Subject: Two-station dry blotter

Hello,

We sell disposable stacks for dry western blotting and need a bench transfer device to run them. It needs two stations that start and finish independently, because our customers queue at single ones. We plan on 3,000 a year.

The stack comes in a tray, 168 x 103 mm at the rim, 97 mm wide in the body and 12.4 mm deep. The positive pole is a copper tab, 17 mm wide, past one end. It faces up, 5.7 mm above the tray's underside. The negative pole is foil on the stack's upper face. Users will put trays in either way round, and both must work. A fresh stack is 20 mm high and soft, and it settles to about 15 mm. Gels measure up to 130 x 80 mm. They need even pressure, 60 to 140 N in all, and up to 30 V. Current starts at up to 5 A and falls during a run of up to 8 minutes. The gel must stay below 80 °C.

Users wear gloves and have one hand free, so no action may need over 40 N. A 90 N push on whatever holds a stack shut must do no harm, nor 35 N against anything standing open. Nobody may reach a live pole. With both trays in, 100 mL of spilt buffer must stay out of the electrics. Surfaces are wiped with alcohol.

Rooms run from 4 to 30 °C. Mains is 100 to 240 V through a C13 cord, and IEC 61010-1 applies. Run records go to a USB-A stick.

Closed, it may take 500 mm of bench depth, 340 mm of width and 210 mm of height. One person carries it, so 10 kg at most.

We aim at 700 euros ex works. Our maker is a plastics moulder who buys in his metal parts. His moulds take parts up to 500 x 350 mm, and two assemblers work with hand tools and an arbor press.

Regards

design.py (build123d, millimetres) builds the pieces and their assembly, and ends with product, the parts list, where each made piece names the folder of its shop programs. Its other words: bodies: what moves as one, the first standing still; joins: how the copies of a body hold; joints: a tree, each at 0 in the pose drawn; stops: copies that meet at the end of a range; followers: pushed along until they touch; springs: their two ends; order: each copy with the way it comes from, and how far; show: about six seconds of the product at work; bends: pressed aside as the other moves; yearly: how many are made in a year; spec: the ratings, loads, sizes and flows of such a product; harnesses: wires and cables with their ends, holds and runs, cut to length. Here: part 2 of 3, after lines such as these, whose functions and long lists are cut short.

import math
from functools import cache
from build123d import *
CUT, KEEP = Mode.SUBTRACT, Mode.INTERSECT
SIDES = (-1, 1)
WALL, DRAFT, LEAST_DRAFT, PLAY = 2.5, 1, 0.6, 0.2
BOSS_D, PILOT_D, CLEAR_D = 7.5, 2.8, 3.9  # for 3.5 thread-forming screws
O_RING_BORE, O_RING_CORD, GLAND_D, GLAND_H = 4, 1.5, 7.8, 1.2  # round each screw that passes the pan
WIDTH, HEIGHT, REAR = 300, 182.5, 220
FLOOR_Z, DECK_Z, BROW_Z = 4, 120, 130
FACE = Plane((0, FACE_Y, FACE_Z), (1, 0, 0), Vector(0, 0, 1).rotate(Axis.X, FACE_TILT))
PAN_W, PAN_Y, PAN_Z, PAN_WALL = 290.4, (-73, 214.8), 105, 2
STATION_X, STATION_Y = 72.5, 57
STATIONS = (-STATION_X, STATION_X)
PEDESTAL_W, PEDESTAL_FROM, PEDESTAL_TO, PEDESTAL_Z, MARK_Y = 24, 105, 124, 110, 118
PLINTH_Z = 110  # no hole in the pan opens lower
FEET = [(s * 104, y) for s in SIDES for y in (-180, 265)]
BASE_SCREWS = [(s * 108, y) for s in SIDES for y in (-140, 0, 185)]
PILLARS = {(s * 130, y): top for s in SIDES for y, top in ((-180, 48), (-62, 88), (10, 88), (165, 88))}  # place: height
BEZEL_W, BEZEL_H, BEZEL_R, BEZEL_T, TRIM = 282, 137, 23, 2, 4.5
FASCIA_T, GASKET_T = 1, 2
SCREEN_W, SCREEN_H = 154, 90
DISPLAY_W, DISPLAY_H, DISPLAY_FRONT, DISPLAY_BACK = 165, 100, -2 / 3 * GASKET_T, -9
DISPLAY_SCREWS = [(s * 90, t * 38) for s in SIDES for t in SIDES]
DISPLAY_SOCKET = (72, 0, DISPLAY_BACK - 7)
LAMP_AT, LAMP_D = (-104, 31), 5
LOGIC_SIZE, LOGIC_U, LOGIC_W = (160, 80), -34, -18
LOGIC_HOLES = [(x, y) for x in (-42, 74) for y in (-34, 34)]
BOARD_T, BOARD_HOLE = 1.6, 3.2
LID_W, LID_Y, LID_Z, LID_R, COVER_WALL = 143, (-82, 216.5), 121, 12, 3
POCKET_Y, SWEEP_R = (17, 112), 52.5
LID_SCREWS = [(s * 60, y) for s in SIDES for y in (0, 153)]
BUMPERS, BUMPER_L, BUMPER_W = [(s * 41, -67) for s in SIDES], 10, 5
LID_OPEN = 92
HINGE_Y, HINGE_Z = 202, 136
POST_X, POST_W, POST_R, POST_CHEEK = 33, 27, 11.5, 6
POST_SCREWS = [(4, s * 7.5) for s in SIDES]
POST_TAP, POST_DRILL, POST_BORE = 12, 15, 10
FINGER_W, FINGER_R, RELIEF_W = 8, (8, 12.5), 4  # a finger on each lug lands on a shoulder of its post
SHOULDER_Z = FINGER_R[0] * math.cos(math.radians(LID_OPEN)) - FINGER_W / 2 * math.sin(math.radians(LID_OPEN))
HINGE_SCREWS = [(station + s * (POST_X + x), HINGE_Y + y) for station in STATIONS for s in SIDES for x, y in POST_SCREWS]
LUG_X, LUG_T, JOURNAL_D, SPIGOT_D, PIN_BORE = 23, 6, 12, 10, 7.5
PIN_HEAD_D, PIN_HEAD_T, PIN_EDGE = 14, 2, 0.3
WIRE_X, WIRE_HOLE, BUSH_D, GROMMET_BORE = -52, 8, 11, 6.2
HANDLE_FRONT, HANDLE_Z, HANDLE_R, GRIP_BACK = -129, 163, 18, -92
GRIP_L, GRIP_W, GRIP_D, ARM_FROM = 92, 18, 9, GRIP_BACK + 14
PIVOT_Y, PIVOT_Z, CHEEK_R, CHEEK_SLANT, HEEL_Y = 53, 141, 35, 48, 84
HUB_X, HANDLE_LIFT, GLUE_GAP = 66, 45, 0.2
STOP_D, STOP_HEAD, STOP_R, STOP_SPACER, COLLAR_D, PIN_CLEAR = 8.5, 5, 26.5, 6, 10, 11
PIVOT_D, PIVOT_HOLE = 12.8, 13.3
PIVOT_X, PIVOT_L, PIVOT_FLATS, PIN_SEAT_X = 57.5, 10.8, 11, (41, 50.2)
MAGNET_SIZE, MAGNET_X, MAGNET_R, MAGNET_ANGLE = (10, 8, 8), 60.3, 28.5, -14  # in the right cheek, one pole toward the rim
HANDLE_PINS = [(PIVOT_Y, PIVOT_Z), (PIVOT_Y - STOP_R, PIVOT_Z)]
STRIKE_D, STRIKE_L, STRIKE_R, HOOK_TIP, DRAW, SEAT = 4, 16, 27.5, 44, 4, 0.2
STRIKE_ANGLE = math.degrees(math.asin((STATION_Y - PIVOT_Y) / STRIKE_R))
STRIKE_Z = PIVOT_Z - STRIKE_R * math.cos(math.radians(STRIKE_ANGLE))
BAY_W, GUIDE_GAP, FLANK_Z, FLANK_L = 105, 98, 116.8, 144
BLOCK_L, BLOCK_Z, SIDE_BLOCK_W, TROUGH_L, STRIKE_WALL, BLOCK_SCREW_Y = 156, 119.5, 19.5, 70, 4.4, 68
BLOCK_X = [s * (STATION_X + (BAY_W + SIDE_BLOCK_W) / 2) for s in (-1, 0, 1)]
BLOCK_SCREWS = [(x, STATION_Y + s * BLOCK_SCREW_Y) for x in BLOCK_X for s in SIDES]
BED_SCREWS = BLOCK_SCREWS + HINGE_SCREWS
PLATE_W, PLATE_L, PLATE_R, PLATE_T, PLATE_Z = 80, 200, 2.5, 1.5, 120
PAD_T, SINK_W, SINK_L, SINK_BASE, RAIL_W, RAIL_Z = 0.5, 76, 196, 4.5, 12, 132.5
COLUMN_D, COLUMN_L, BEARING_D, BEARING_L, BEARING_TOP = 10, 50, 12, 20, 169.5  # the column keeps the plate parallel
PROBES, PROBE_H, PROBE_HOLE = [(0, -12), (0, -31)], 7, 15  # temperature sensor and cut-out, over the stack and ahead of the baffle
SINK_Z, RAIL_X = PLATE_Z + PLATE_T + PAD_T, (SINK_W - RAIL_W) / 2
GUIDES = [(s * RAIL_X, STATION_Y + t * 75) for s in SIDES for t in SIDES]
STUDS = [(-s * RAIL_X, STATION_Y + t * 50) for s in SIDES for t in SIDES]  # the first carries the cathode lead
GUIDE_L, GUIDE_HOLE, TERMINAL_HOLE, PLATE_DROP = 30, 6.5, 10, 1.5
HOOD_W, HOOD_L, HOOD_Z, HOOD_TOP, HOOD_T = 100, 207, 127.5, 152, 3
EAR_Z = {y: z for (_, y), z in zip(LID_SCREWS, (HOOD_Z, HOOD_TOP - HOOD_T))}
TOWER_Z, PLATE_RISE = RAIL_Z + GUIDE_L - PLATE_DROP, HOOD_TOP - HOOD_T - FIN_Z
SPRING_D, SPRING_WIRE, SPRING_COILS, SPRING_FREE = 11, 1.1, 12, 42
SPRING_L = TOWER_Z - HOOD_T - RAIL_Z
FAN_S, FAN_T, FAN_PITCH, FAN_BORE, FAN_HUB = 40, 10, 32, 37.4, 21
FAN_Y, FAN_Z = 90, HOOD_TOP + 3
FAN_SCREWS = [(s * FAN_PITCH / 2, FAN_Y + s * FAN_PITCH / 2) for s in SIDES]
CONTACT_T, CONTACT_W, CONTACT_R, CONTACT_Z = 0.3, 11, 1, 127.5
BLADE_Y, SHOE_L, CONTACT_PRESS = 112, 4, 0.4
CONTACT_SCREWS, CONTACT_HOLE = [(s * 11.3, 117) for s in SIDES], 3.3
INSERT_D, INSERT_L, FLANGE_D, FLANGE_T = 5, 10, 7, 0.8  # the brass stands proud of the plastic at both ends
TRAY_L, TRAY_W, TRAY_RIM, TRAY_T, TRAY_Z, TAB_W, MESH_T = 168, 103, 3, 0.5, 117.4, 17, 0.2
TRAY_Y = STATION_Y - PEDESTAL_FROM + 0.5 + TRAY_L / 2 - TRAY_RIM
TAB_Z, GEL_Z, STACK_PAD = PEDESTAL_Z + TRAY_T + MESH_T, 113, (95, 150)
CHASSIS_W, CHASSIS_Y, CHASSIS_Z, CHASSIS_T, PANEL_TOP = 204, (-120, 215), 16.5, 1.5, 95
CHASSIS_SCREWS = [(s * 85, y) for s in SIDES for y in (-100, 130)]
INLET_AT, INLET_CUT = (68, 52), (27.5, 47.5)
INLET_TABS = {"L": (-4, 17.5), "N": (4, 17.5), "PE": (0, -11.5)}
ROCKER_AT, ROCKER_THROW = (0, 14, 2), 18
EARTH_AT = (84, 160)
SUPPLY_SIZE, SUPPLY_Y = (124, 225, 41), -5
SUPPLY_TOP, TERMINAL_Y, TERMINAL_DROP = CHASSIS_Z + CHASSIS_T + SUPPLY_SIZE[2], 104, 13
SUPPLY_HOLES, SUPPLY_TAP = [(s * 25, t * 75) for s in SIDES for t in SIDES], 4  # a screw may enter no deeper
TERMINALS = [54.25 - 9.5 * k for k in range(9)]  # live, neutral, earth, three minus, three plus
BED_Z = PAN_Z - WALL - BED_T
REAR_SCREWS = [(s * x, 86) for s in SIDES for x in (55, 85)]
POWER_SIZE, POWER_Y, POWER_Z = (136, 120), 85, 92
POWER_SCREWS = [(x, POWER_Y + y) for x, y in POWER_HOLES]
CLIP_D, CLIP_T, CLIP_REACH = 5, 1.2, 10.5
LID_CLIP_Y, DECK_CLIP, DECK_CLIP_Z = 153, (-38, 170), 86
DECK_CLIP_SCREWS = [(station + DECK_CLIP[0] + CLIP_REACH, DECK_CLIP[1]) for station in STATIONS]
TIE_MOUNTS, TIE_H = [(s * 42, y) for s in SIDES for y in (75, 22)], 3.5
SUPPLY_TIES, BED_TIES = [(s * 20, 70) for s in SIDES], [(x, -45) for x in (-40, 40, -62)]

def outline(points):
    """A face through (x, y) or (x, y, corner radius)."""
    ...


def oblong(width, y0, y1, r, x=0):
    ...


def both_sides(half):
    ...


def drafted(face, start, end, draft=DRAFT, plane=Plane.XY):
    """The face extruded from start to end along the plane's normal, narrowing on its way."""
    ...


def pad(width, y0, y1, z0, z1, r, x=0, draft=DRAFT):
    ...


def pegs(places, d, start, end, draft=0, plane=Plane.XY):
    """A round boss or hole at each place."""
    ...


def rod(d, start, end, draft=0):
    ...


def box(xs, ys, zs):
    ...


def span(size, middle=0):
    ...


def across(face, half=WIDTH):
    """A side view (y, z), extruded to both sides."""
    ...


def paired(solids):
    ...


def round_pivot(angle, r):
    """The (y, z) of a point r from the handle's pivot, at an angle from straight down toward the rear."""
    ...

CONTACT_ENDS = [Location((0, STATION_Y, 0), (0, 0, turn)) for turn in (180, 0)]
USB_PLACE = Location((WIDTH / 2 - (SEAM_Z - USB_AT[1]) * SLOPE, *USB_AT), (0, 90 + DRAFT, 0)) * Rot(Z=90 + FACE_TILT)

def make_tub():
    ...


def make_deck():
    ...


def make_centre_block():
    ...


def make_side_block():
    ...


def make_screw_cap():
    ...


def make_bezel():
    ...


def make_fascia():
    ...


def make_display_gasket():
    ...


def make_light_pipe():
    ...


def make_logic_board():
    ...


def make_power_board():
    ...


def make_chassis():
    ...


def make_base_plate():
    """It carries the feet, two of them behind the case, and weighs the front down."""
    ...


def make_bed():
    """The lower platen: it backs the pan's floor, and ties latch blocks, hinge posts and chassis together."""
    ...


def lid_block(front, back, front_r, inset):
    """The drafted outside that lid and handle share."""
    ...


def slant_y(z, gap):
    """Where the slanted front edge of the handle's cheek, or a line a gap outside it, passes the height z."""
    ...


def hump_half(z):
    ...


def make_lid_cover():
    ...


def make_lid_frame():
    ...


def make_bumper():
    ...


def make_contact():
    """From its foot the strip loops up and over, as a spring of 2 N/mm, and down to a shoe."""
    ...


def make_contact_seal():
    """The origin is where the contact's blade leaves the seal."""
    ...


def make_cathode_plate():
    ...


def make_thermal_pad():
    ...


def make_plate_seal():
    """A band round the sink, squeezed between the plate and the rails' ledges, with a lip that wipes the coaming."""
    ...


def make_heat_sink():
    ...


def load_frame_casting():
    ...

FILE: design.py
def make_load_frame():
    with BuildPart() as frame:
        add(load_frame_casting())
        for place, d in zip([*HANDLE_PINS, (HINGE_Y, HINGE_Z)], (6, 5, JOURNAL_D)):
            add(pegs([place], d, *span(LID_W), plane=Plane.YZ), mode=CUT)
        for places, d in ((GUIDES, GUIDE_HOLE), (STUDS[:1], TERMINAL_HOLE), (LID_SCREWS, CLEAR_D), (FAN_SCREWS, 3), ([(CLIP_REACH, LID_CLIP_Y)], 4), (PROBES, PROBE_HOLE), ([(0, STATION_Y)], BEARING_D)):
            add(pegs(places, d, HOOD_Z, BEARING_TOP), mode=CUT)
    return frame.part


def make_plate_spring():  # the coil's envelope
    with BuildPart() as spring:
        add(rod(SPRING_D, 0, SPRING_L))
        add(rod(SPRING_D - 2 * SPRING_WIRE, 0, SPRING_L), mode=CUT)
    return spring.part


# Hinge

def hinge_post_casting():
    """The origin is where the hinge's axis enters the post."""
    low = PLINTH_Z - HINGE_Z

    def arch(r, lean):
        return across(both_sides([(r + lean, low), (r - lean, r, r - 2 * lean)]))

    with BuildPart() as post:
        add(pad(POST_W + 0.5, *span(4 * POST_R), low, POST_R, 2, POST_W / 2))
        add(arch(POST_R, 0.4), mode=KEEP)
        room = pad(POST_W - POST_CHEEK - 1.2, *span(4 * POST_R), low, POST_R, 2, (POST_W + POST_CHEEK - WALL) / 2, 1.7) & arch(POST_R - WALL, 0.55)
        add(room.cut(*[pad(15, *span(15, y + math.copysign(3, y)), POST_R, low, 4.5, x - 3, 1.2) for x, y in POST_SCREWS]), mode=CUT)
        add(pad(2 * RELIEF_W + 0.6, *span(4 * POST_R), POST_R, SHOULDER_Z, 1) - arch(FINGER_R[0] - 0.5, 0.5), mode=CUT)
    return post.part


def make_hinge_post():
    low = PLINTH_Z - HINGE_Z
    with BuildPart() as post:
        add(hinge_post_casting())
        add(pegs([(0, 0)], SPIGOT_D, -1, POST_BORE, plane=Plane.YZ), mode=CUT)
        add(pegs(POST_SCREWS, 4, low, low + POST_TAP) + pegs(POST_SCREWS, 3.3, low, low + POST_DRILL), mode=CUT)
    return post.part


def hinge_pin_profile():
    """(radius, z) from the head's face to the tip; the spigot is 0.03 tight and the journal has 0.06 of play."""
    head, journal, spigot, e = PIN_HEAD_D / 2, JOURNAL_D / 2 - 0.03, SPIGOT_D / 2 + 0.015, PIN_EDGE
    shoulder = POST_X - LUG_X
    tip = shoulder + POST_CHEEK
    return [(head - e, -PIN_HEAD_T), (head, e - PIN_HEAD_T), (head, 0), (journal, 0), (journal, shoulder - e), (journal - e, shoulder), (spigot, shoulder), (spigot, tip - 2 * e), (spigot - e, tip)]


def make_hinge_pin():  # hollow, for the lid's wires
    outside, bore, e = hinge_pin_profile(), PIN_BORE / 2, PIN_EDGE
    back, tip = outside[0][1], outside[-1][1]
    with BuildPart() as pin:
        with BuildSketch(Plane.XZ):
            Polygon(*outside, (bore + e, tip), (bore, tip - e), (bore, back + e), (bore + e, back), align=None)
        revolve(axis=Axis.Z)
    return pin.part


def make_grommet():  # lines the hinge pin
    r, back, tip = PIN_BORE / 2 + 0.05, -PIN_HEAD_T, hinge_pin_profile()[-1][1]
    with BuildPart() as grommet:
        with BuildSketch(Plane.XZ):
            add(outline([(GROMMET_BORE / 2, back - 1, 0.6), (r + 1.2, back - 1), (r + 1.2, back), (r, back), (r, tip), (r + 0.5, tip), (r, tip + 1.2), (GROMMET_BORE / 2, tip + 1.2, 0.6)]))
        revolve(axis=Axis.Z)
    return grommet.part


# Handle

def handle_block(inset=0):
    return lid_block(HANDLE_FRONT, POCKET_Y[1], HANDLE_R, inset)


def handle_side(inset=0, front=HANDLE_FRONT - 5):
    """The handle seen from the side: the bar sweeps down into a round cheek."""
    low, high, r = HANDLE_Z + inset, HEIGHT + 2, CHEEK_R - inset
    with BuildSketch() as side:
        with BuildLine():
            ahead, behind = round_pivot(-CHEEK_SLANT, r), round_pivot(95, r)
            Polyline(behind, (HEEL_Y - inset, high), (front, high), (front, low), (slant_y(low, -inset), low), ahead)
            ThreePointArc(ahead, round_pivot(0, r), behind)
        make_face()
        fillet(side.vertices().sort_by_distance((slant_y(low, -inset), low, 0))[0], 45 + inset)
    return side.face()


def handle_opening(grow=0):
    low = PIVOT_Z - CHEEK_R - 3
    return pad(2 * (hump_half(low) + 1 + grow), GRIP_BACK - 1.4 - grow, REAR, low, HEIGHT + 1, 12 + grow)


def make_handle_shell():
    with BuildPart() as shell:
        add(handle_block())
        add([handle_block(WALL), handle_opening()], mode=CUT)
        add(across(handle_side()), mode=KEEP)
        add(pegs(HANDLE_PINS[:1], PIVOT_HOLE, *span(WIDTH), plane=Plane.YZ), mode=CUT)
    return shell.part


def arc_slot(r, start, end, width):
    with BuildSketch() as slot:
        SlotArc(Edge.make_three_point_arc(*(round_pivot(a, r) for a in (start, (start + end) / 2, end))), width)
    return slot.face()


def cam_slot():
    """The strike pin's way: a mouth, a ramp that draws the lid down, a crest, and a seat past it."""
    flank, back, crest, mouth = STRIKE_R + STRIKE_D / 2, STRIKE_R - STRIKE_D / 2 - 1, STRIKE_ANGLE + 9, STRIKE_ANGLE + HANDLE_LIFT + 9
    with BuildSketch() as slot:
        with BuildLine():
            RadiusArc(round_pivot(STRIKE_ANGLE, flank), round_pivot(crest, flank), -flank)
            ThreePointArc(round_pivot(crest, flank), round_pivot((crest + HOOK_TIP) / 2, flank + DRAW / 3), round_pivot(HOOK_TIP, flank + DRAW))
            Polyline(round_pivot(HOOK_TIP, flank + DRAW), round_pivot(HOOK_TIP, CHEEK_R + 2), round_pivot(mouth, CHEEK_R + 2), round_pivot(mouth, back))
            RadiusArc(round_pivot(mouth, back), round_pivot(STRIKE_ANGLE, back), back)
            Line(round_pivot(STRIKE_ANGLE, back), round_pivot(STRIKE_ANGLE, flank))
        make_face()
    return slot.face()


def stop_way(grow=0):
    """Once the pivots are out, the handle lifts off its stop screws along this way."""
    half = STOP_D / 2 + 2 * PLAY + grow
    return Pos(X=PIVOT_Y - STOP_R) * both_sides([(half + 2, PIVOT_Z - CHEEK_R - 2), (half, PIVOT_Z - PLAY)])


def stop_grooves():
    return across(stop_way()) & handle_opening(STOP_HEAD - 0.5)


def magnet_outline(grow):
    return Pos(round_pivot(MAGNET_ANGLE, MAGNET_R)) * Rot(Z=MAGNET_ANGLE) * oblong(MAGNET_SIZE[0] + 2 * grow, *span(MAGNET_SIZE[1] + 2 * grow), grow + 0.1)


def hexagon(flats):
    with BuildSketch() as sketch:
        RegularPolygon(flats / 2, 6, major_radius=False)
    return sketch.face()


def make_handle_core():
    inner, web, outer = hump_half(PIVOT_Z) + 1, hump_half(STRIKE_Z) + 1 + WALL, LID_W / 2
    grip_y, stop_arc = (HANDLE_FRONT + GRIP_BACK) / 2, (STOP_R, -90, HANDLE_LIFT - 90)
    slack = math.degrees(PLAY / STOP_R)

    def sideways(face, start, end):
        return drafted(face, start, end, LEAST_DRAFT, Plane.YZ)

    with BuildPart() as core:
        add([drafted(handle_side(), 0, inner, 0, Plane.YZ), sideways(handle_side(), inner, outer)])
        add(handle_block(WALL + GLUE_GAP), mode=KEEP)
        add(handle_opening(), mode=CUT)
        walls = [sideways(arc_slot(*stop_arc, STOP_D + 2 * WALL), web, HUB_X), sideways(arc_slot(STRIKE_R + 2.3, STRIKE_ANGLE + 3, STRIKE_ANGLE + HANDLE_LIFT + 5, 15), web, outer),
                 sideways(stop_way(2), web, web + 4), sideways(magnet_outline(WALL), web, outer), *pegs(HANDLE_PINS[:1], PIVOT_D + 5, web, outer, LEAST_DRAFT, Plane.YZ)]
        add(sideways(handle_side(WALL, ARM_FROM + 1), outer, web).cut(*walls), mode=CUT)
        bar = box((-1, outer), (HANDLE_FRONT, ARM_FROM - 1), (HANDLE_Z + WALL, HEIGHT))
        add(bar.cut(handle_opening(WALL), pad(WIDTH, ARM_FROM - 1.5, 0, HANDLE_Z, HEIGHT, 1), pad(GRIP_L + 2 * WALL, *span(GRIP_W + 2 * WALL, grip_y), HANDLE_Z, HANDLE_Z + GRIP_D + WALL, 11, draft=8)), mode=CUT)
        grip = pad(GRIP_L, *span(GRIP_W, grip_y), HANDLE_Z, HANDLE_Z + GRIP_D, 8.5, draft=8)
        add(grip.fillet(3, grip.edges().group_by(Axis.Z)[-1]), mode=CUT)
        add(drafted(cam_slot(), inner - 2, outer, 0, Plane.YZ), mode=CUT)
        add(drafted(arc_slot(STOP_R, slack - 90, HANDLE_LIFT - 90 - slack, STOP_D + 2 * PLAY), inner - 2, outer, 0, Plane.YZ), mode=CUT)
        add([*pegs([(STATION_Y, STRIKE_Z)], STRIKE_D + 2 * SEAT, inner - 2, outer, plane=Plane.YZ), drafted(Pos(HANDLE_PINS[0]) * hexagon(PIVOT_FLATS - 0.04), inner - 2, outer, 0, Plane.YZ)], mode=CUT)
        add([stop_grooves(), sideways(magnet_outline(PLAY), outer, MAGNET_X)], mode=CUT)
        mirror(about=Plane.YZ)
    return core.part


# Bought parts

def make_screw(d, length):
    """Pan head with a cross recess: ISO 7045 M3 or M4, or thread-forming 2.9 or 3.5."""
    head_d, head_h, point = {2.9: (5.5, 2.4, 1.1), 3: (5.6, 2.4, 0.35), 3.5: (6.6, 2.9, 1.4), 4: (8, 3.1, 0.45)}[d]
    with BuildPart() as screw:
        add(rod(head_d, 0, head_h) + rod(d, 0, -length))
        fillet(screw.edges().sort_by(Axis.Z)[-1], head_h / 2)
        chamfer(screw.edges().sort_by(Axis.Z)[0], point)
        with Locations((0, 0, head_h)), PolarLocations(0, 2, 0, 180):
            Box(head_d / 2, d / 5, head_h, mode=CUT)
    return screw.part


def make_shoulder_screw(length):
    """ISO 7379, shoulder 6, M5."""
    with BuildPart() as screw:
        add(rod(5, 0, -9.5) + rod(6, 0, length) + rod(10, length, length + 4.5))
        chamfer(screw.edges().sort_by(Axis.Z)[-1], 0.5)
        with BuildSketch(Plane.XY.offset(length + 4.5)):
            RegularPolygon(1.5, 6, major_radius=False)
        extrude(amount=-2.4, mode=CUT)
    return screw.part


def make_stop_screw():
    """ISO 4762, M5 x 16."""
    with BuildPart() as screw:
        add(rod(5, 0, -16) + rod(STOP_D, 0, STOP_HEAD))
        chamfer([screw.edges().sort_by(Axis.Z)[k] for k in (0, -1)], 0.5)
        add(drafted(hexagon(4), STOP_HEAD, STOP_HEAD / 2, 0), mode=CUT)
    return screw.part


def make_o_ring():
    with BuildPart() as ring:
        Torus((O_RING_BORE + O_RING_CORD) / 2, O_RING_CORD / 2)
    return ring.part


def make_magnet():
    with BuildPart() as magnet:
        Box(*MAGNET_SIZE, align=(Align.CENTER, Align.CENTER, Align.MIN))
    return magnet.part


def make_contact_insert():
    with BuildPart() as insert:
        add(rod(INSERT_D, 0, INSERT_L) + rod(FLANGE_D, 0, FLANGE_T))
        add(rod(3, 0, INSERT_L), mode=CUT)
    return insert.part


def make_probe(flats):
    """A hexagon body on an M4 stud."""
    with BuildPart() as probe:
        add([drafted(hexagon(flats), 0, PROBE_H, 0), *rod(4, 0, -6)])
    return probe.part


def make_round(d, length, bore=0):
    """A stud, shaft, bush, spacer or washer."""
    with BuildPart() as part:
        add(rod(d, 0, length))
        if bore:
            add(rod(bore, 0, length), mode=CUT)
    return part.part


def make_grooved_pin(d, length):
    """ISO 8741: three ridges stand up along the first half."""
    with BuildPart() as pin:
        add(rod(d, 0, length))
        chamfer(pin.edges().filter_by(GeomType.CIRCLE), 0.5)
        with Locations((0, 0, length / 4)), PolarLocations(d / 2 - 0.1, 3):
            Box(0.4, d / 8, length / 2 - 1.2)
    return pin.part


def make_hexagon(flats, length, thread, collar=0):
    """A nut, a nylon-insert nut or a standoff."""
    with BuildPart() as part:
        with BuildSketch():
            RegularPolygon(flats / 2, 6, major_radius=False)
        extrude(amount=length)
        add(rod(flats - 0.5, 0, length + collar))
        add(rod(thread, 0, length + collar), mode=CUT)
    return part.part


def make_foot():
    with BuildPart() as foot:
        add(rod(20, 0, -FLOOR_Z, 22))
    return foot.part


def make_weld_stud():
    with BuildPart() as stud:
        add(rod(4.5, 0, 0.8) + rod(3, 0, 16))
    return stud.part


def make_torque_insert_body():  # body and shaft are drawn without their knurls
    with BuildPart() as body:
        add(rod(JOURNAL_D + 0.04, -0.4, -20) + rod(PIN_HEAD_D, LUG_X - POST_X, LUG_X - POST_X - PIN_HEAD_T))
        chamfer(body.edges().sort_by(Axis.Z)[-1], 0.6)
        add(rod(6.04, 0, -18), mode=CUT)
    return body.part


def make_torque_insert_shaft():
    with BuildPart() as shaft:
        add(rod(SPIGOT_D + 0.04, 0, POST_CHEEK) + rod(6, 0, -17.8))
        chamfer(shaft.edges().sort_by(Axis.Z)[-1], 0.5)
    return shaft.part


def make_pivot_body():
    with BuildPart() as body:
        add(drafted(hexagon(PIVOT_FLATS), 0, PIVOT_L, 0))
        add(rod(6.04, 0, PIVOT_L), mode=CUT)
    return body.part


def make_pivot_shaft():
    """A key in its head screws it in to its collar, or draws it out together with the body."""
    (tip, seat), head = (x - PIVOT_X for x in PIN_SEAT_X), PIVOT_L + PLAY
    with BuildPart() as shaft:
        add(rod(6, tip, head) + rod(COLLAR_D, seat, -PLAY) + rod(PIVOT_D, head, head + WALL))
        chamfer([shaft.edges().sort_by(Axis.Z)[k] for k in (0, -1)], 0.5)
        add(drafted(hexagon(4), head + WALL, head, 0), mode=CUT)
    return shaft.part


def make_fan_frame():
    with BuildPart() as frame:
        with BuildSketch():
            RectangleRounded(FAN_S, FAN_S, 3.4)
            Circle(FAN_BORE / 2, mode=CUT)
            with GridLocations(FAN_PITCH, FAN_PITCH, 2, 2):
                Circle(1.75, mode=CUT)
        extrude(amount=FAN_T)
        with BuildSketch(Plane.XY.offset(FAN_T)):
            Circle(FAN_HUB / 2)
            with PolarLocations(14.5, 3, 90):
                Rectangle(10, 3.8)
        extrude(amount=-2)
        add(rod(3, FAN_T, 2))
    return frame.part


def make_fan_rotor():
    with BuildPart() as rotor:
        add(rod(FAN_HUB, 0.5, FAN_T - 2.3))
        with Locations((0, 0, 4)), PolarLocations(13, 7):
            Box(8.6, 8, 0.7, rotation=(40, 0, 0))
        add(rod(3.06, FAN_T, 1.8), mode=CUT)
    return rotor.part


def make_cable_clip():
    r = CLIP_D / 2 + CLIP_T
    with BuildPart() as clip:
        with BuildSketch(Plane.XZ):
            Rectangle(CLIP_REACH + 5, 2 * CLIP_T, align=Align.MIN)
            with Locations((0, r)):
                Circle(r)
                Circle(CLIP_D / 2, mode=CUT)
        extrude(amount=5, both=True)
        add(pegs([(CLIP_REACH, 0)], 4.4, 0, r), mode=CUT)
    return clip.part


def make_tie_mount():
    with BuildPart() as mount:
        add([box(span(12.5), span(12.5), (0, 1)), box(span(4), span(7), (0, TIE_H))])
        add(box(span(4), span(3.4), (1, 2.5)), mode=CUT)
    return mount.part


def make_supply():  # without its vent holes and terminal flap
    (w, l, h), edge = SUPPLY_SIZE, SUPPLY_SIZE[1] / 2 - 17
    with BuildPart() as supply:
        add([box(span(w), (-l / 2, edge), (0, h)), box(span(w), span(l), (0, 1.5)), box((TERMINALS[-1] - 5.5, TERMINALS[0] + 5.5), (edge, l / 2 - 2), (0, h - TERMINAL_DROP))])
        add([box(span(1.5, x + s * 4.75), (edge, l / 2 - 2), (0, h - 5)) for x in TERMINALS[::2] for s in SIDES])
        add(pegs([(x, TERMINAL_Y) for x in TERMINALS], 6.6, h - TERMINAL_DROP, h - TERMINAL_DROP + 2.5))
        add(pegs([(0, 38 - l / 2)], 60, h, h - 1) + pegs(SUPPLY_HOLES, 4, 0, SUPPLY_TAP), mode=CUT)
    return supply.part


def make_inlet():
    """IEC 60320 C14, its earth pin leading, with a fuse drawer and the well of the switch."""
    (w, h), pins = INLET_CUT, [(-7, -15.5, -1.5), (7, -15.5, -1.5), (0, -11.5, 1.5)]
    with BuildPart() as inlet:
        add([pad(31, *span(51.5), 0, 3, 2, draft=0), pad(w - 0.4, *span(h - 0.4), 0, -24, 2.3, draft=0)])
        add([drafted(both_sides([(12.3, -21.8), (12.3, -10.2), (7.3, -5.2)]), 3, -13.5, 0), box(span(19.2), span(13, 14), (-6, 3))], mode=CUT)
        add(box(span(24), span(8, 0.3), (1.5, 3)) - box(span(23), span(7, 0.3), (0, 3)), mode=CUT)
        add([box(span(2, x), span(4, y), (-14, tip)) for x, y, tip in pins])
        add([box(span(0.8, x), span(4.8, y), (-32, -24)) for x, y in INLET_TABS.values()])
        add(paired([drafted(outline([(w / 2 - 0.5, -CHASSIS_T - 7), (w / 2 + 0.7, -CHASSIS_T - 0.1), (w / 2 - 0.5, -CHASSIS_T - 0.1)]), -4, 4, 0, Plane.XZ)]))
    return inlet.part


def make_rocker():
    with BuildPart() as rocker:
        with Locations(Location(ROCKER_AT, (0, -ROCKER_THROW / 2, 0))):
            add(drafted(both_sides([(8.2, -3), (8.8, 3.2), (0, 1.8)]), -6.3, 6.3, 0, Plane.XZ))
    return rocker.part


def make_usb_socket():
    """USB-A, for a plug of 12 x 4.5."""
    with BuildPart() as socket:
        add([pad(18, *span(10), 0, 0.8, 1.5, draft=0), pad(15.7, *span(7.7), 0, -22, 1, draft=0)])
        add(box(span(12.5), span(5.1), (-8.5, 1)) - box(span(11.1), (0.3, 2.1), (-9, 0)), mode=CUT)
        add(paired([drafted(outline([(7.5, -WALL - 6), (8.6, -WALL - 0.1), (7.5, -WALL - 0.1)]), -2, 2, 0, Plane.XZ)]))
    return socket.part


def make_display():
    plate, posts = DISPLAY_BACK - 1, [(LOGIC_U + x, y) for x, y in LOGIC_HOLES]
    with BuildPart() as display:
        add(box(span(DISPLAY_W), span(DISPLAY_H), (plate, DISPLAY_FRONT)))
        add([pad(22, *span(10, v), plate, DISPLAY_BACK, 3, u - math.copysign(6, u), 0) for u, v in DISPLAY_SCREWS])
        add(pegs(posts, 5.5, plate, LOGIC_W) + [box(span(4.5, DISPLAY_SOCKET[0]), span(10), (plate, DISPLAY_SOCKET[2]))])
        add(pegs(DISPLAY_SCREWS, 3.3, plate, DISPLAY_BACK) + pegs(posts, 3, LOGIC_W, plate - 1), mode=CUT)
    return display.part


def make_touch_glass():
    with BuildPart() as glass:
        add(box(span(SCREEN_W), span(SCREEN_H), (DISPLAY_FRONT, BEZEL_T + FASCIA_T - 0.3)))
    return glass.part


def tray_form(inset):
    """The body, the tab, and the tab's foot, which drops in front of a pedestal."""
    edge, top, tab, heel = TRAY_RIM + inset, TRAY_Z + inset, TAB_W + 4 - 2 * inset, STATION_Y - PEDESTAL_TO - 0.2
    return [pad(TRAY_W - 2 * edge, *span(TRAY_L - 2 * edge, TRAY_Y), top, PAN_Z + inset, 4),
            pad(tab, heel - 4.5 + inset, TRAY_Y, top, PEDESTAL_Z + inset, 1), pad(tab, heel - 4.5 + inset, heel - inset, top, PAN_Z + 1 + inset, 1)]


def make_stack_tray():
    with BuildPart() as tray:
        add(tray_form(0) + [pad(TRAY_W, *span(TRAY_L, TRAY_Y), TRAY_Z, TRAY_Z - TRAY_T, 7, draft=0)])
        add(tray_form(TRAY_T), mode=CUT)
    return tray.part


def make_stack_anode():
    floor, riser = PAN_Z + TRAY_T, STATION_Y - PEDESTAL_FROM + 2
    with BuildPart() as anode:
        add([box(span(85), span(141, TRAY_Y), (floor, floor + MESH_T)), box(span(TAB_W), (riser, TRAY_Y), (floor, floor + MESH_T)),
             box(span(TAB_W), (riser, riser + MESH_T), (floor, TAB_Z)), box(span(TAB_W), (STATION_Y - BLADE_Y - 4, riser), (TAB_Z - MESH_T, TAB_Z))])
    return anode.part


def make_stack_layer(width, length, z0, z1):
    with BuildPart() as layer:
        add(box(span(width), span(length, TRAY_Y), (z0, z1)))
    return layer.part


def make_stack_foil():
    """A strip folded round the pad's end joins the stack's cathode to the plate."""
    end = TRAY_Y + STACK_PAD[1] / 2
    with BuildPart() as foil:
        add(box(span(30), (end - 25, end), (GEL_Z, PLATE_Z)))
        add(box(span(30), (end - 25, end - MESH_T), (GEL_Z + MESH_T, PLATE_Z - MESH_T)), mode=CUT)
    return foil.part


def make_stack_pad():
    return make_stack_layer(*STACK_PAD, GEL_Z, PLATE_Z) - make_stack_foil()


# Places

UP, DOWN = (0, 0, 0), (180, 0, 0)


def at(places, z, turn=UP):
    return [Location((x, y, z), turn) for x, y in places]


def in_lids(places=(Location(),)):
    return [Pos(X=station) * place for station in STATIONS for place in places]


def outward(x, y, z, sides=SIDES):
    return in_lids([Location((s * x, y, z), (0, s * 90, 90)) for s in sides])


def at_contacts(z, turn=UP):
    return [end * place for end in CONTACT_ENDS for place in at(CONTACT_SCREWS, z, turn)]


PANEL = FACE.location
INLET_PLACE = Plane((INLET_AT[0], CHASSIS_Y[1], INLET_AT[1]), (-1, 0, 0), (0, 1, 0)).location
RING_T, POST_L, LOCK_T, EARTH_LOCK_T, EARTH_NUT_T = 0.8, 25, 0.8, 0.9, 3.2
EARTH_RINGS = [CHASSIS_Z + CHASSIS_T + k * (RING_T + EARTH_LOCK_T + EARTH_NUT_T) for k in range(2)]  # each under its own nut
FEED, LINK_FRONT, _, LINK_REAR = [tuple(place.position) for place in at_contacts(CONTACT_Z + INSERT_L)]
CATHODE = (*STUDS[0], RAIL_Z + LOCK_T + POST_L)
LID_RINGS = [Pos(x, y, z + RING_T) for x, y, z in (FEED, LINK_FRONT, LINK_REAR, CATHODE)]

if __name__ == "__main__":
    long_screw, short_screw, small_screw = make_screw(3.5, 13), make_screw(3.5, 9.5), make_screw(2.9, 9.5)
    m3_screw, cap = make_screw(3, 5), make_screw_cap()

    def copies(piece, places):
        return [place * piece for place in places]

    assembly = Compound(children=[
        Location() * make_tub(),  # Tub-1
        Location((0, 0, FLOOR_Z)) * make_base_plate(),  # Base plate-1
        *copies(long_screw, at(BASE_SCREWS, FLOOR_Z, DOWN)),  # Base plate screw
        *copies(make_foot(), at(FEET, FLOOR_Z)),  # Foot
        Location() * make_chassis(),  # Chassis-1
        *copies(short_screw, at(CHASSIS_SCREWS, CHASSIS_Z + CHASSIS_T)),  # Chassis screw
        Location((0, SUPPLY_Y, CHASSIS_Z + CHASSIS_T)) * make_supply(),  # Power supply-1
        *copies(make_screw(4, 5), at([(x, SUPPLY_Y + y) for x, y in SUPPLY_HOLES], CHASSIS_Z, DOWN)),  # Supply screw
        Location((*EARTH_AT, CHASSIS_Z)) * make_round(4, 12),  # Earth stud-1
        *copies(make_round(7.6, EARTH_LOCK_T, 4.1), [Pos(*EARTH_AT, z + RING_T) for z in EARTH_RINGS]),  # Earth washer
        *copies(make_hexagon(7, EARTH_NUT_T, 4), [Pos(*EARTH_AT, z + RING_T + EARTH_LOCK_T) for z in EARTH_RINGS]),  # Earth nut
        INLET_PLACE * make_inlet(),  # Mains inlet-1
        INLET_PLACE * make_rocker(),  # Switch rocker-1
        USB_PLACE * make_usb_socket(),  # USB socket-1
        Location() * make_deck(),  # Deck-1
        *copies(long_screw, [Location((*place, top - WALL), DOWN) for place, top in PILLARS.items()]),  # Case screw
        Location() * make_bed(),  # Bed-1
        *copies(make_o_ring(), at(BED_SCREWS, PLINTH_Z - GLAND_H / 2)),  # O-ring
        *copies(m3_screw, [Location((x, CHASSIS_Y[1], z), (-90, 0, 0)) for x, z in REAR_SCREWS]),  # Rear screw
        Location((0, STATION_Y, PAN_Z)) * make_centre_block(),  # Centre block-1
        *copies(make_side_block(), [Location((x, STATION_Y, PAN_Z), (0, 0, turn)) for x, turn in zip(BLOCK_X[::2], (180, 0))]),  # Side block
        *copies(make_grooved_pin(STRIKE_D, STRIKE_L), outward(GUIDE_GAP / 2 + 0.3, STATION_Y, STRIKE_Z)),  # Strike pin
        *copies(make_screw(4, 16), at(BLOCK_SCREWS, PLINTH_Z + WALL)),  # Block screw
        *copies(cap, in_lids(at(LID_SCREWS, LID_Z - 0.5, DOWN)) + at(BLOCK_SCREWS, BLOCK_Z + 0.2)),  # Screw cap
        *copies(make_power_board(), in_lids(at([(0, POWER_Y)], POWER_Z, (0, 180, 0)))),  # Power board
        *copies(small_screw, in_lids(at(POWER_SCREWS, POWER_Z - BOARD_T, DOWN))),  # Board screw
        *copies(make_cable_clip(), in_lids(at([(0, LID_CLIP_Y)], FAN_Z)) + in_lids(at([DECK_CLIP], DECK_CLIP_Z, DOWN))),  # Cable clip
        *copies(short_screw, at(DECK_CLIP_SCREWS, DECK_CLIP_Z - 2 * CLIP_T, DOWN)),  # Deck clip screw
        PANEL * make_bezel(),  # Bezel-1
        PANEL * Pos(Z=BEZEL_T) * make_fascia(),  # Fascia-1
        PANEL * Pos(LAMP_AT) * make_light_pipe(),  # Light pipe-1
        PANEL * Pos(Z=-GASKET_T) * make_display_gasket(),  # Display gasket-1
        PANEL * make_display(),  # Display module-1
        PANEL * make_touch_glass(),  # Touch screen-1
        *copies(small_screw, [PANEL * place for place in at(DISPLAY_SCREWS, DISPLAY_BACK - 1, DOWN)]),  # Display screw
        PANEL * Location((LOGIC_U, 0, LOGIC_W), DOWN) * make_logic_board(),  # Logic board-1
        *copies(make_screw(3, 6), [PANEL * Pos(X=LOGIC_U) * place for place in at(LOGIC_HOLES, LOGIC_W - BOARD_T, DOWN)]),  # Logic screw
        *copies(make_hinge_post(), in_lids([Location((s * POST_X, HINGE_Y, HINGE_Z), (0, 0, 90 - s * 90)) for s in SIDES])),  # Hinge post
        *copies(make_screw(4, 20), at(HINGE_SCREWS, BED_Z, DOWN)),  # Post screw
        *copies(make_hinge_pin(), outward(LUG_X, HINGE_Y, HINGE_Z, [-1])),  # Hinge pin
        *copies(make_grommet(), outward(LUG_X, HINGE_Y, HINGE_Z, [-1])),  # Hinge grommet
        *copies(make_torque_insert_body(), outward(POST_X, HINGE_Y, HINGE_Z, [1])),  # Torque insert body
        *copies(make_torque_insert_shaft(), outward(POST_X, HINGE_Y, HINGE_Z, [1])),  # Torque insert shaft
        *copies(make_lid_cover(), in_lids()),  # Lid cover
        *copies(make_lid_frame(), in_lids()),  # Lid frame
        *copies(long_screw, in_lids([Location((x, y, EAR_Z[y] - 2), DOWN) for x, y in LID_SCREWS])),  # Lid screw
        *copies(make_bumper(), in_lids(at(BUMPERS, LID_Z))),  # Bumper
        *copies(make_contact(), in_lids(CONTACT_ENDS)),  # Anode contact
        *copies(make_contact_seal(), in_lids([end * Pos(0, BLADE_Y, LID_Z) for end in CONTACT_ENDS])),  # Contact seal
        *copies(make_contact_insert(), in_lids(at_contacts(CONTACT_Z))),  # Contact insert
        *copies(m3_screw, in_lids(at_contacts(CONTACT_Z - CONTACT_T, DOWN))),  # Contact screw
        *copies(make_round(6.2, LOCK_T, 3.1), in_lids(LID_RINGS + at(STUDS[:1], RAIL_Z))),  # Terminal washer
        *copies(make_screw(3, 6), in_lids([place * Pos(Z=LOCK_T) for place in LID_RINGS])),  # Terminal screw
        *copies(make_load_frame(), in_lids()),  # Load frame
        *copies(make_cathode_plate(), in_lids(at([(0, STATION_Y)], PLATE_Z))),  # Cathode plate
        *copies(make_weld_stud(), in_lids(at(STUDS, PLATE_Z + PLATE_T))),  # Weld stud
        *copies(make_thermal_pad(), in_lids(at([(0, STATION_Y)], PLATE_Z + PLATE_T))),  # Thermal pad
        *copies(make_heat_sink(), in_lids()),  # Heat sink
        *copies(make_plate_seal(), in_lids()),  # Plate seal
        *copies(make_round(COLUMN_D, COLUMN_L), in_lids(at([(0, STATION_Y)], SINK_Z + 0.5))),  # Plate column
        *copies(make_round(BEARING_D + 0.04, -BEARING_L, COLUMN_D + 0.04), in_lids(at([(0, STATION_Y)], BEARING_TOP))),  # Column bush
        *copies(make_probe(8), in_lids(at(PROBES[:1], RAIL_Z))),  # Temperature sensor
        *copies(make_probe(10), in_lids(at(PROBES[1:], RAIL_Z))),  # Thermal cut-out
        *copies(make_hexagon(5.5, 2.4, 3, 1.6), in_lids(at(STUDS[1:], RAIL_Z))),  # Sink nut
        *copies(make_hexagon(5.5, POST_L, 3), in_lids(at(STUDS[:1], RAIL_Z + LOCK_T))),  # Cathode terminal
        *copies(make_plate_spring(), in_lids(at(GUIDES, RAIL_Z))),  # Plate spring
        *copies(make_shoulder_screw(GUIDE_L), in_lids(at(GUIDES, RAIL_Z))),  # Guide screw
        *copies(make_fan_frame(), in_lids(at([(0, FAN_Y)], FAN_Z))),  # Fan frame
        *copies(make_fan_rotor(), in_lids(at([(0, FAN_Y)], FAN_Z))),  # Fan rotor
        *copies(make_screw(3, 14), in_lids(at(FAN_SCREWS, FAN_Z + FAN_T))),  # Fan screw
        *copies(make_screw(4, 8), in_lids(at([(CLIP_REACH, LID_CLIP_Y)], FAN_Z + 2 * CLIP_T))),  # Lid clip screw
        *copies(make_tie_mount(), in_lids(at(TIE_MOUNTS, HOOD_TOP)) + at(SUPPLY_TIES, SUPPLY_TOP) + at(BED_TIES, BED_Z, DOWN)),  # Tie mount
        *copies(make_handle_core(), in_lids()),  # Handle core
        *copies(make_handle_shell(), in_lids()),  # Handle shell
        *copies(make_magnet(), [place * Rot(Z=MAGNET_ANGLE) for place in outward(MAGNET_X, *round_pivot(MAGNET_ANGLE, MAGNET_R), [1])]),  # Magnet
        *copies(make_round(COLLAR_D, STOP_SPACER, 5.3), outward(PIN_SEAT_X[1], *HANDLE_PINS[1])),  # Stop spacer
        *copies(make_stop_screw(), outward(PIN_SEAT_X[1] + STOP_SPACER, *HANDLE_PINS[1])),  # Stop screw
        *copies(make_pivot_body(), outward(PIVOT_X, PIVOT_Y, PIVOT_Z)),  # Pivot body
        *copies(make_pivot_shaft(), outward(PIVOT_X, PIVOT_Y, PIVOT_Z)),  # Pivot shaft
        *copies(make_stack_tray(), in_lids()),  # Stack tray
        *copies(make_stack_anode(), in_lids()),  # Stack anode
        *copies(make_stack_layer(85, 136, PAN_Z + TRAY_T + MESH_T, GEL_Z), in_lids()),  # Stack gels
        *copies(make_stack_pad(), in_lids()),  # Stack pad
        *copies(make_stack_foil(), in_lids()),  # Stack foil
    ])


# The product

def made(folder, material, finish, **more):
    return {"folder": folder, "material": material, "finish": finish, **more}


def unit(name, material, finish, grams, **more):
    return {"bought": name, "material": material, "finish": finish, "grams": grams, **more}


def threads(male, d, z0, z1, places=((0, 0),)):
    return [{"male": male, "d": d, "pitch": {3: 0.5, 4: 0.7, 5: 0.8, 6: 1}[d], "from": [*p, z0], "to": [*p, z1]} for p in places]


def names(piece, count, lid=1):
    """The copies of a piece that belong to one lid, or to the base."""
    return [f"{piece}-{(lid - 1) * count + k + 1}" for k in range(count)]


def put(what, way=None, travel=30):
    return {"put": [what] if isinstance(what, str) else what, **({"from": list(way), "travel": travel} if way else {})}


WHITE, CASE_PLASTIC = "#f1f0ea plastic", "PC-ABS V0"
DISPLAY = "7 inch capacitive touch display module with serial controller, 5 V 3 W"
INLET = "IEC appliance inlet with switch and fuse, C14, 10 A, snap-in, 1.5 mm, prewired"
SUPPLY = "fan-cooled power supply 225 x 124 x 41, 100 to 240 V in, 48 V 600 W out"
TORQUE_INSERT = "torque hinge insert 12 x 26, knurled, with collar, 4 N m"
PIVOT_INSERT = "screw-in torque hinge insert, hexagon body 11 x 11, M6 stud with locking patch, stainless, 1.2 N m"
FAN = "axial fan 40 x 40 x 10, 12 V 1 W, 11 m3/h"
STACK = "disposable midi transfer stack in its tray, 168 x 103"
ABOVE, BELOW, LEFT, RIGHT, BEHIND, AHEAD = (0, 0, 1), (0, 0, -1), (-1, 0, 0), (1, 0, 0), (0, 1, 0), (0, -1, 0)
OUT_OF_FACE, INTO_FACE = tuple(FACE.z_dir), tuple(-FACE.z_dir)

PIECES = {
    "Tub": made("tub", CASE_PLASTIC, WHITE),
    "Deck": made("deck", CASE_PLASTIC, WHITE),
    "Bezel": made("bezel", CASE_PLASTIC, WHITE),
    "Fascia": made("fascia", "PC", "#48474a plastic"),
    "Display gasket": made("display_gasket", "foam", "black foam"),
    "Light pipe": made("light_pipe", "acrylic", "#3f7dff plastic"),
    "Logic board": made("logic_board", "FR4", "green plastic"),
    "Power board": made("power_board", "FR4", "green plastic"),
    "Chassis": made("chassis", "aluminium 5052-H32", "aluminium"),
    "Base plate": made("base_plate", "galvanised steel DX51D", "zinc steel"),
    "Bed": made("bed", "galvanised steel DX51D", "zinc steel"),
    "Centre block": made("centre_block", "PA6-GF30", WHITE),
    "Side block": made("side_block", "PA6-GF30", WHITE),
    "Screw cap": made("screw_cap", "silicone", WHITE),
    "Hinge post": made("hinge_post", "aluminium A380", "#e2e2de paint"),
    "Hinge pin": made("hinge_pin", "stainless steel 303", "stainless steel"),
    "Hinge grommet": made("grommet", "rubber EPDM", "black rubber"),
    "Lid cover": made("lid_cover", CASE_PLASTIC, WHITE),
    "Lid frame": made("lid_frame", CASE_PLASTIC, WHITE),
    "Bumper": made("bumper", "silicone", WHITE),
    "Anode contact": made("anode_contact", "beryllium copper", "gold", flexible=True),  # mill-hardened C17200, which yields at 760 MPa
    "Contact seal": made("contact_seal", "silicone", WHITE),
    "Load frame": made("load_frame", "aluminium A380", "aluminium"),
    "Cathode plate": made("cathode_plate", "stainless steel 316", "stainless steel"),
    "Thermal pad": made("thermal_pad", "silicone", "grey rubber"),  # filled with ceramic to conduct heat
    "Heat sink": made("heat_sink", "aluminium 6063-T6", "aluminium"),
    "Plate seal": made("plate_seal", "rubber EPDM", "black rubber"),
    "Plate spring": made("plate_spring", "stainless steel 304", "stainless steel"),  # hard-drawn wire
    "Handle core": made("handle_core", "PA6-GF30", WHITE),
    "Handle shell": made("handle_shell", CASE_PLASTIC, WHITE),
    **{f"{use} screw": {"bought": size} for size, uses in {
        "TAPPING 3.5x13": ("Case", "Lid", "Base plate"), "TAPPING 3.5x9.5": ("Chassis", "Deck clip"), "TAPPING 2.9x9.5": ("Board", "Display"),
        "ISO7045 M3x5": ("Contact", "Rear"), "ISO7045 M3x6": ("Logic", "Terminal"), "ISO7045 M3x14": ("Fan",),
        "ISO7045 M4x5": ("Supply",), "ISO7045 M4x8": ("Lid clip",), "ISO7045 M4x20": ("Post",), "ISO4762 M5x16": ("Stop",)}.items() for use in uses},
    "Foot": {"bought": "FOOT 20x4"},
    "Earth stud": {"bought": "STUD M4x12"},
    "Earth nut": {"bought": "ISO4032 M4"},
    "Sink nut": {"bought": "ISO10511 M3"},
    "Strike pin": unit("grooved pin 4 x 16, half-length grooves, ISO 8741, A1", "stainless steel 303", "stainless steel", 1.6),
    "Block screw": unit("pan head screw M4 x 16, ISO 7045, A4", "stainless steel 316", "stainless steel", 2.4, threads=threads(True, 4, 0, -16)),
    "O-ring": {"bought": "ORING 4x1.5", "material": "rubber EPDM"},
    "Stop spacer": unit("spacer sleeve 5.3 x 10 x 6", "steel", "zinc steel", 2.6),
    "Plate column": unit("ground shaft 10 h6 x 50, hardened stainless", "hardened stainless steel", "stainless steel", 30),
    "Column bush": unit("wrapped composite bush 10 x 12 x 20", "mild steel strip with sintered bronze and PTFE lining", "tin-plated steel", 5.2),
    "Temperature sensor": unit("screw-in NTC thermistor 10 k, M4, insulated, with leads", "aluminium", "aluminium", 1.3, threads=threads(True, 4, 0, -6)),
    "Thermal cut-out": unit("screw-in thermal cut-out, bimetal, opens at 75 C, M4, insulated, with leads", "aluminium", "aluminium", 2, threads=threads(True, 4, 0, -6)),
    "Terminal washer": unit("spring lock washer M3, DIN 127 B, 3.1 x 6.2 x 0.8", "spring steel", "zinc steel", 0.11),
    "Earth washer": unit("spring lock washer M4, DIN 127 B, 4.1 x 7.6 x 0.9", "spring steel", "zinc steel", 0.18),
    "Magnet": unit("block magnet 10 x 8 x 8, N42SH, epoxy-coated", "neodymium", "black paint", 4.8),
    "Contact insert": unit("flanged heat-set insert M3, 5 x 10, flange 7 x 0.8, tapped through", "brass", "brass", 1.2, threads=threads(False, 3, 0, INSERT_L)),
    "Guide screw": unit("shoulder screw 6 x 30, M5, ISO 7379, 12.9, with locking patch", "alloy steel 12.9", "blackened steel", 10.4, threads=threads(True, 5, 0, -9.5)),
    "Weld stud": unit("weld stud M3 x 16, ISO 13918 PT, A2", "stainless steel 304", "stainless steel", 0.8, threads=threads(True, 3, 2, 16)),
    "Cathode terminal": unit("brass hexagon spacer M3 x 25, tapped through", "brass", "brass", 4.2, threads=threads(False, 3, 0, POST_L)),
    "Torque insert body": unit(TORQUE_INSERT, "steel", "zinc steel", 13),
    "Torque insert shaft": unit(TORQUE_INSERT, "hardened steel", "zinc steel", 8),
    "Pivot body": unit(PIVOT_INSERT, "stainless steel", "stainless steel", 5),
    "Pivot shaft": unit(PIVOT_INSERT, "hardened stainless steel", "stainless steel", 8),
    "Fan frame": unit(FAN, "pbt, glass-filled", "black plastic", 10),
    "Fan rotor": unit(FAN, "pbt, glass-filled", "dark grey plastic", 7),
    "Cable clip": unit("nylon P-clip 5 mm, 10 wide, M4, black", "pa6", "black plastic", 0.6, flexible=True),

    "Tie mount": unit("self-adhesive cable tie mount 12.5 x 12.5", "pa6", "white plastic", 0.3),
    "Power supply": unit(SUPPLY, "aluminium", "aluminium", 980, threads=threads(False, 4, 0, SUPPLY_TAP, SUPPLY_HOLES)),
    "Mains inlet": unit(INLET, "pa6", "black plastic", 27),
    "Switch rocker": unit(INLET, "pc", "black plastic", 1.5),
    "USB socket": unit("USB-A panel socket, snap-in, with lead", "pvc", "black plastic", 6),
    "Display module": unit(DISPLAY, "steel", "zinc steel", 220, threads=threads(False, 3, LOGIC_W, DISPLAY_BACK - 2, [(LOGIC_U + x, y) for x, y in LOGIC_HOLES])),
    "Touch screen": unit(DISPLAY, "glass", "#2563b8 plastic", 50),
    "Stack tray": unit(STACK, "PET", "clear", 16, prop=True),
    "Stack anode": unit(STACK, "copper", "copper", 6, prop=True),
    "Stack gels": unit(STACK, "buffer gels, membrane and cathode mesh", "#c9803c plastic", 78, prop=True),
    "Stack pad": unit(STACK, "polyester", "#dcdcdc plastic", 20),
    "Stack foil": unit(STACK, "aluminium", "aluminium", 1, prop=True),
}


def station_bodies(n):
    plate = [f"{piece}-{n}" for piece in ("Cathode plate", "Thermal pad", "Heat sink", "Plate seal", "Plate column", "Temperature sensor", "Thermal cut-out", "Cathode terminal")]
    plate += names("Weld stud", 4, n) + names("Sink nut", 3, n) + names("Guide screw", 4, n)
    screws, washers = names("Terminal screw", 4, n), names("Terminal washer", 5, n)
    counts = {"Lid cover": 1, "Lid frame": 1, "Load frame": 1, "Lid screw": 4, "Screw cap": 4, "Bumper": 2, "Column bush": 1, "Anode contact": 2, "Contact seal": 2,
              "Contact insert": 4, "Contact screw": 4, "Plate spring": 4, "Fan frame": 1, "Fan screw": 2, "Cable clip": 1, "Lid clip screw": 1,
              "Tie mount": 4, "Stop screw": 2, "Stop spacer": 2, "Pivot shaft": 2, "Torque insert body": 1}
    return {f"lid {n}": [copy for piece, count in counts.items() for copy in names(piece, count, n)] + screws[:3] + washers[:3], f"plate {n}": plate + screws[3:] + washers[3:],
            f"handle {n}": [f"Handle core-{n}", f"Handle shell-{n}", f"Magnet-{n}", *names("Pivot body", 2, n)], f"fan {n}": [f"Fan rotor-{n}"], f"stack {n}": stack(n)}


def stack(n):
    return [f"Stack {layer}-{n}" for layer in ("tray", "anode", "gels", "pad", "foil")]


def station_joins(n):
    frame, hood, (wired_post, braked_post) = f"Lid frame-{n}", f"Load frame-{n}", names("Hinge post", 2, n)
    return [*[[copy, frame, "press"] for copy in names("Screw cap", 4, n) + names("Contact seal", 2, n)],
            *[[copy, frame, "press"] for copy in names("Contact insert", 4, n)],  # knurled and pressed in hot
            [f"Torque insert body-{n}", hood, "press"], [f"Column bush-{n}", hood, "press"], [f"Plate column-{n}", f"Heat sink-{n}", "press"],
            *[[copy, f"Handle core-{n}", "press"] for copy in names("Pivot body", 2, n)],
            *[[copy, frame, "snap"] for copy in names("Bumper", 2, n)], [f"Hinge grommet-{n}", f"Hinge pin-{n}", "snap"],
            *[[copy, hood, "glue"] for copy in names("Tie mount", 4, n)],
            *[[copy, f"Cathode plate-{n}", "weld"] for copy in names("Weld stud", 4, n)],
            [f"Hinge pin-{n}", wired_post, "press"], [f"Torque insert shaft-{n}", braked_post, "press"],
            [f"Magnet-{n}", f"Handle core-{n}", "glue"], [f"Handle shell-{n}", f"Handle core-{n}", "glue"]]


def station_joints(n, x):
    lid, handle = f"lid {n}", f"handle {n}"
    return [{"name": lid, "type": "hinge", "on": "base", "moves": lid, "at": [x, HINGE_Y, HINGE_Z], "axis": LEFT, "range": [0, LID_OPEN],
             "after": {handle: HANDLE_LIFT}, "holds_by": [f"Torque insert body-{n}", f"Torque insert shaft-{n}"]},
            {"name": handle, "type": "hinge", "on": lid, "moves": handle, "at": [x, PIVOT_Y, PIVOT_Z], "axis": LEFT, "range": [0, HANDLE_LIFT],
             "holds_by": [f"Pivot body-{2 * n}", f"Pivot shaft-{2 * n}"]},
            {"name": f"plate {n}", "type": "slide", "on": lid, "moves": f"plate {n}", "at": [x, STATION_Y, TOWER_Z], "axis": ABOVE, "range": [-PLATE_DROP, PLATE_RISE]},
            {"name": f"fan {n}", "type": "hinge", "on": lid, "moves": f"fan {n}", "at": [x, FAN_Y, FAN_Z], "axis": ABOVE},
            {"name": f"stack {n}", "type": "slide", "on": "base", "moves": f"stack {n}", "at": [x, TRAY_Y, PAN_Z], "axis": ABOVE, "range": [0, 400], "loose": True,
             "after": {handle: HANDLE_LIFT, lid: LID_OPEN}}]


def station_stops(n):
    return [{"joint": f"{joint} {n}", "at": value, "between": pair} for joint, value, pair in (
        ("lid", 0, [f"Bumper-{2 * n}", "Deck-1"]), ("lid", LID_OPEN, [f"Load frame-{n}", f"Hinge post-{2 * n}"]),
        ("handle", 0, [f"Handle core-{n}", f"Stop screw-{2 * n}"]), ("handle", HANDLE_LIFT, [f"Handle core-{n}", f"Stop screw-{2 * n}"]),
        ("plate", -PLATE_DROP, [f"Guide screw-{4 * n}", f"Load frame-{n}"]), ("plate", PLATE_RISE, [f"Heat sink-{n}", f"Load frame-{n}"]))]


def lid_steps(n):
    def each(piece, count, way, travel=30):
        return put(names(piece, count, n), way, travel)

    def from_both_sides(*pieces):
        return [put([names(piece, 2, n)[k] for piece in pieces], way) for k, way in enumerate((LEFT, RIGHT))]

    sink = [put(f"Heat sink-{n}"), each("Plate column", 1, ABOVE), each("Plate seal", 1, BELOW)]
    hood = [put(f"Load frame-{n}"), each("Column bush", 1, ABOVE)]
    press = [put(f"Cathode plate-{n}"), each("Weld stud", 4, ABOVE), each("Thermal pad", 1, ABOVE), {"group": f"sink {n}", "steps": sink}, put(f"@sink {n}", ABOVE), each("Sink nut", 3, ABOVE),
             put(f"Terminal washer-{5 * n}", ABOVE), each("Cathode terminal", 1, ABOVE), each("Plate spring", 4, ABOVE), {"group": f"hood {n}", "steps": hood}, put(f"@hood {n}", ABOVE, 60),
             each("Guide screw", 4, ABOVE, 50), each("Temperature sensor", 1, ABOVE, 50), each("Thermal cut-out", 1, ABOVE, 50),
             put([f"Fan frame-{n}", f"Fan rotor-{n}"], ABOVE), each("Fan screw", 2, ABOVE), each("Tie mount", 4, ABOVE)]
    handle = [put(f"Handle core-{n}"), each("Magnet", 1, RIGHT), each("Handle shell", 1, ABOVE, 90)]
    return {"group": f"lid {n}", "steps": [
        put(f"Lid frame-{n}"), each("Contact insert", 4, BELOW), each("Anode contact", 2, BELOW), each("Contact screw", 4, BELOW),
        each("Contact seal", 2, BELOW), each("Bumper", 2, BELOW), {"group": f"press {n}", "steps": press}, put(f"@press {n}", ABOVE, 60),
        each("Hinge post", 2, BELOW, 50), put([f"Torque insert body-{n}", f"Torque insert shaft-{n}"], LEFT, 18), each("Hinge pin", 1, RIGHT, 17), each("Hinge grommet", 1, RIGHT, 20),
        each("Cable clip", 1, ABOVE), each("Lid clip screw", 1, ABOVE), put(names("Terminal washer", 5, n)[:4], ABOVE, 50), each("Terminal screw", 4, ABOVE, 50),
        each("Lid cover", 1, ABOVE, 70), each("Lid screw", 4, BELOW, 60), each("Screw cap", 4, BELOW), *from_both_sides("Stop spacer"), *from_both_sides("Stop screw"),
        {"group": f"handle {n}", "steps": handle}, {"put": [f"@handle {n}"], "path": [[0, -2, 45], [0, 0, 60]]}, *from_both_sides("Pivot body", "Pivot shaft")]}


PANEL_STEPS = [put("Bezel-1"), put("Light pipe-1", OUT_OF_FACE), put("Fascia-1", OUT_OF_FACE), put("Display gasket-1", INTO_FACE),
               put(["Display module-1", "Touch screen-1"], INTO_FACE), put(names("Display screw", 4), INTO_FACE),
               put("Logic board-1", INTO_FACE), put(names("Logic screw", 4), INTO_FACE)]
DECK_STEPS = [put("Deck-1"), put("Bed-1", BELOW, 100), put(names("O-ring", len(BED_SCREWS)), ABOVE), put(["Centre block-1", *names("Side block", 2)], ABOVE),
              put(names("Strike pin", 4)[::2], RIGHT, 20), put(names("Strike pin", 4)[1::2], LEFT, 20),
              put(names("Block screw", 6), ABOVE, 40), put(names("Screw cap", 14)[8:], ABOVE), {"group": "panel", "steps": PANEL_STEPS}, put("@panel", OUT_OF_FACE, 60),
              put(names("Tie mount", 13)[10:], BELOW, 80), put(names("Power board", 2), BELOW, 80), put(names("Board screw", 8), BELOW, 80),
              put(stack(1), ABOVE, 40), put(stack(2), ABOVE, 40),  # the user loads these last, under the open lids
              lid_steps(1), put("@lid 1", ABOVE, 60), lid_steps(2), put("@lid 2", ABOVE, 90),  # each goes on with its handle raised
              put(names("Post screw", 8), BELOW, 110),  # set with thread locker, like the fans' screws
              put(names("Cable clip", 2, 2), BELOW, 80), put(names("Deck clip screw", 2), BELOW, 80)]
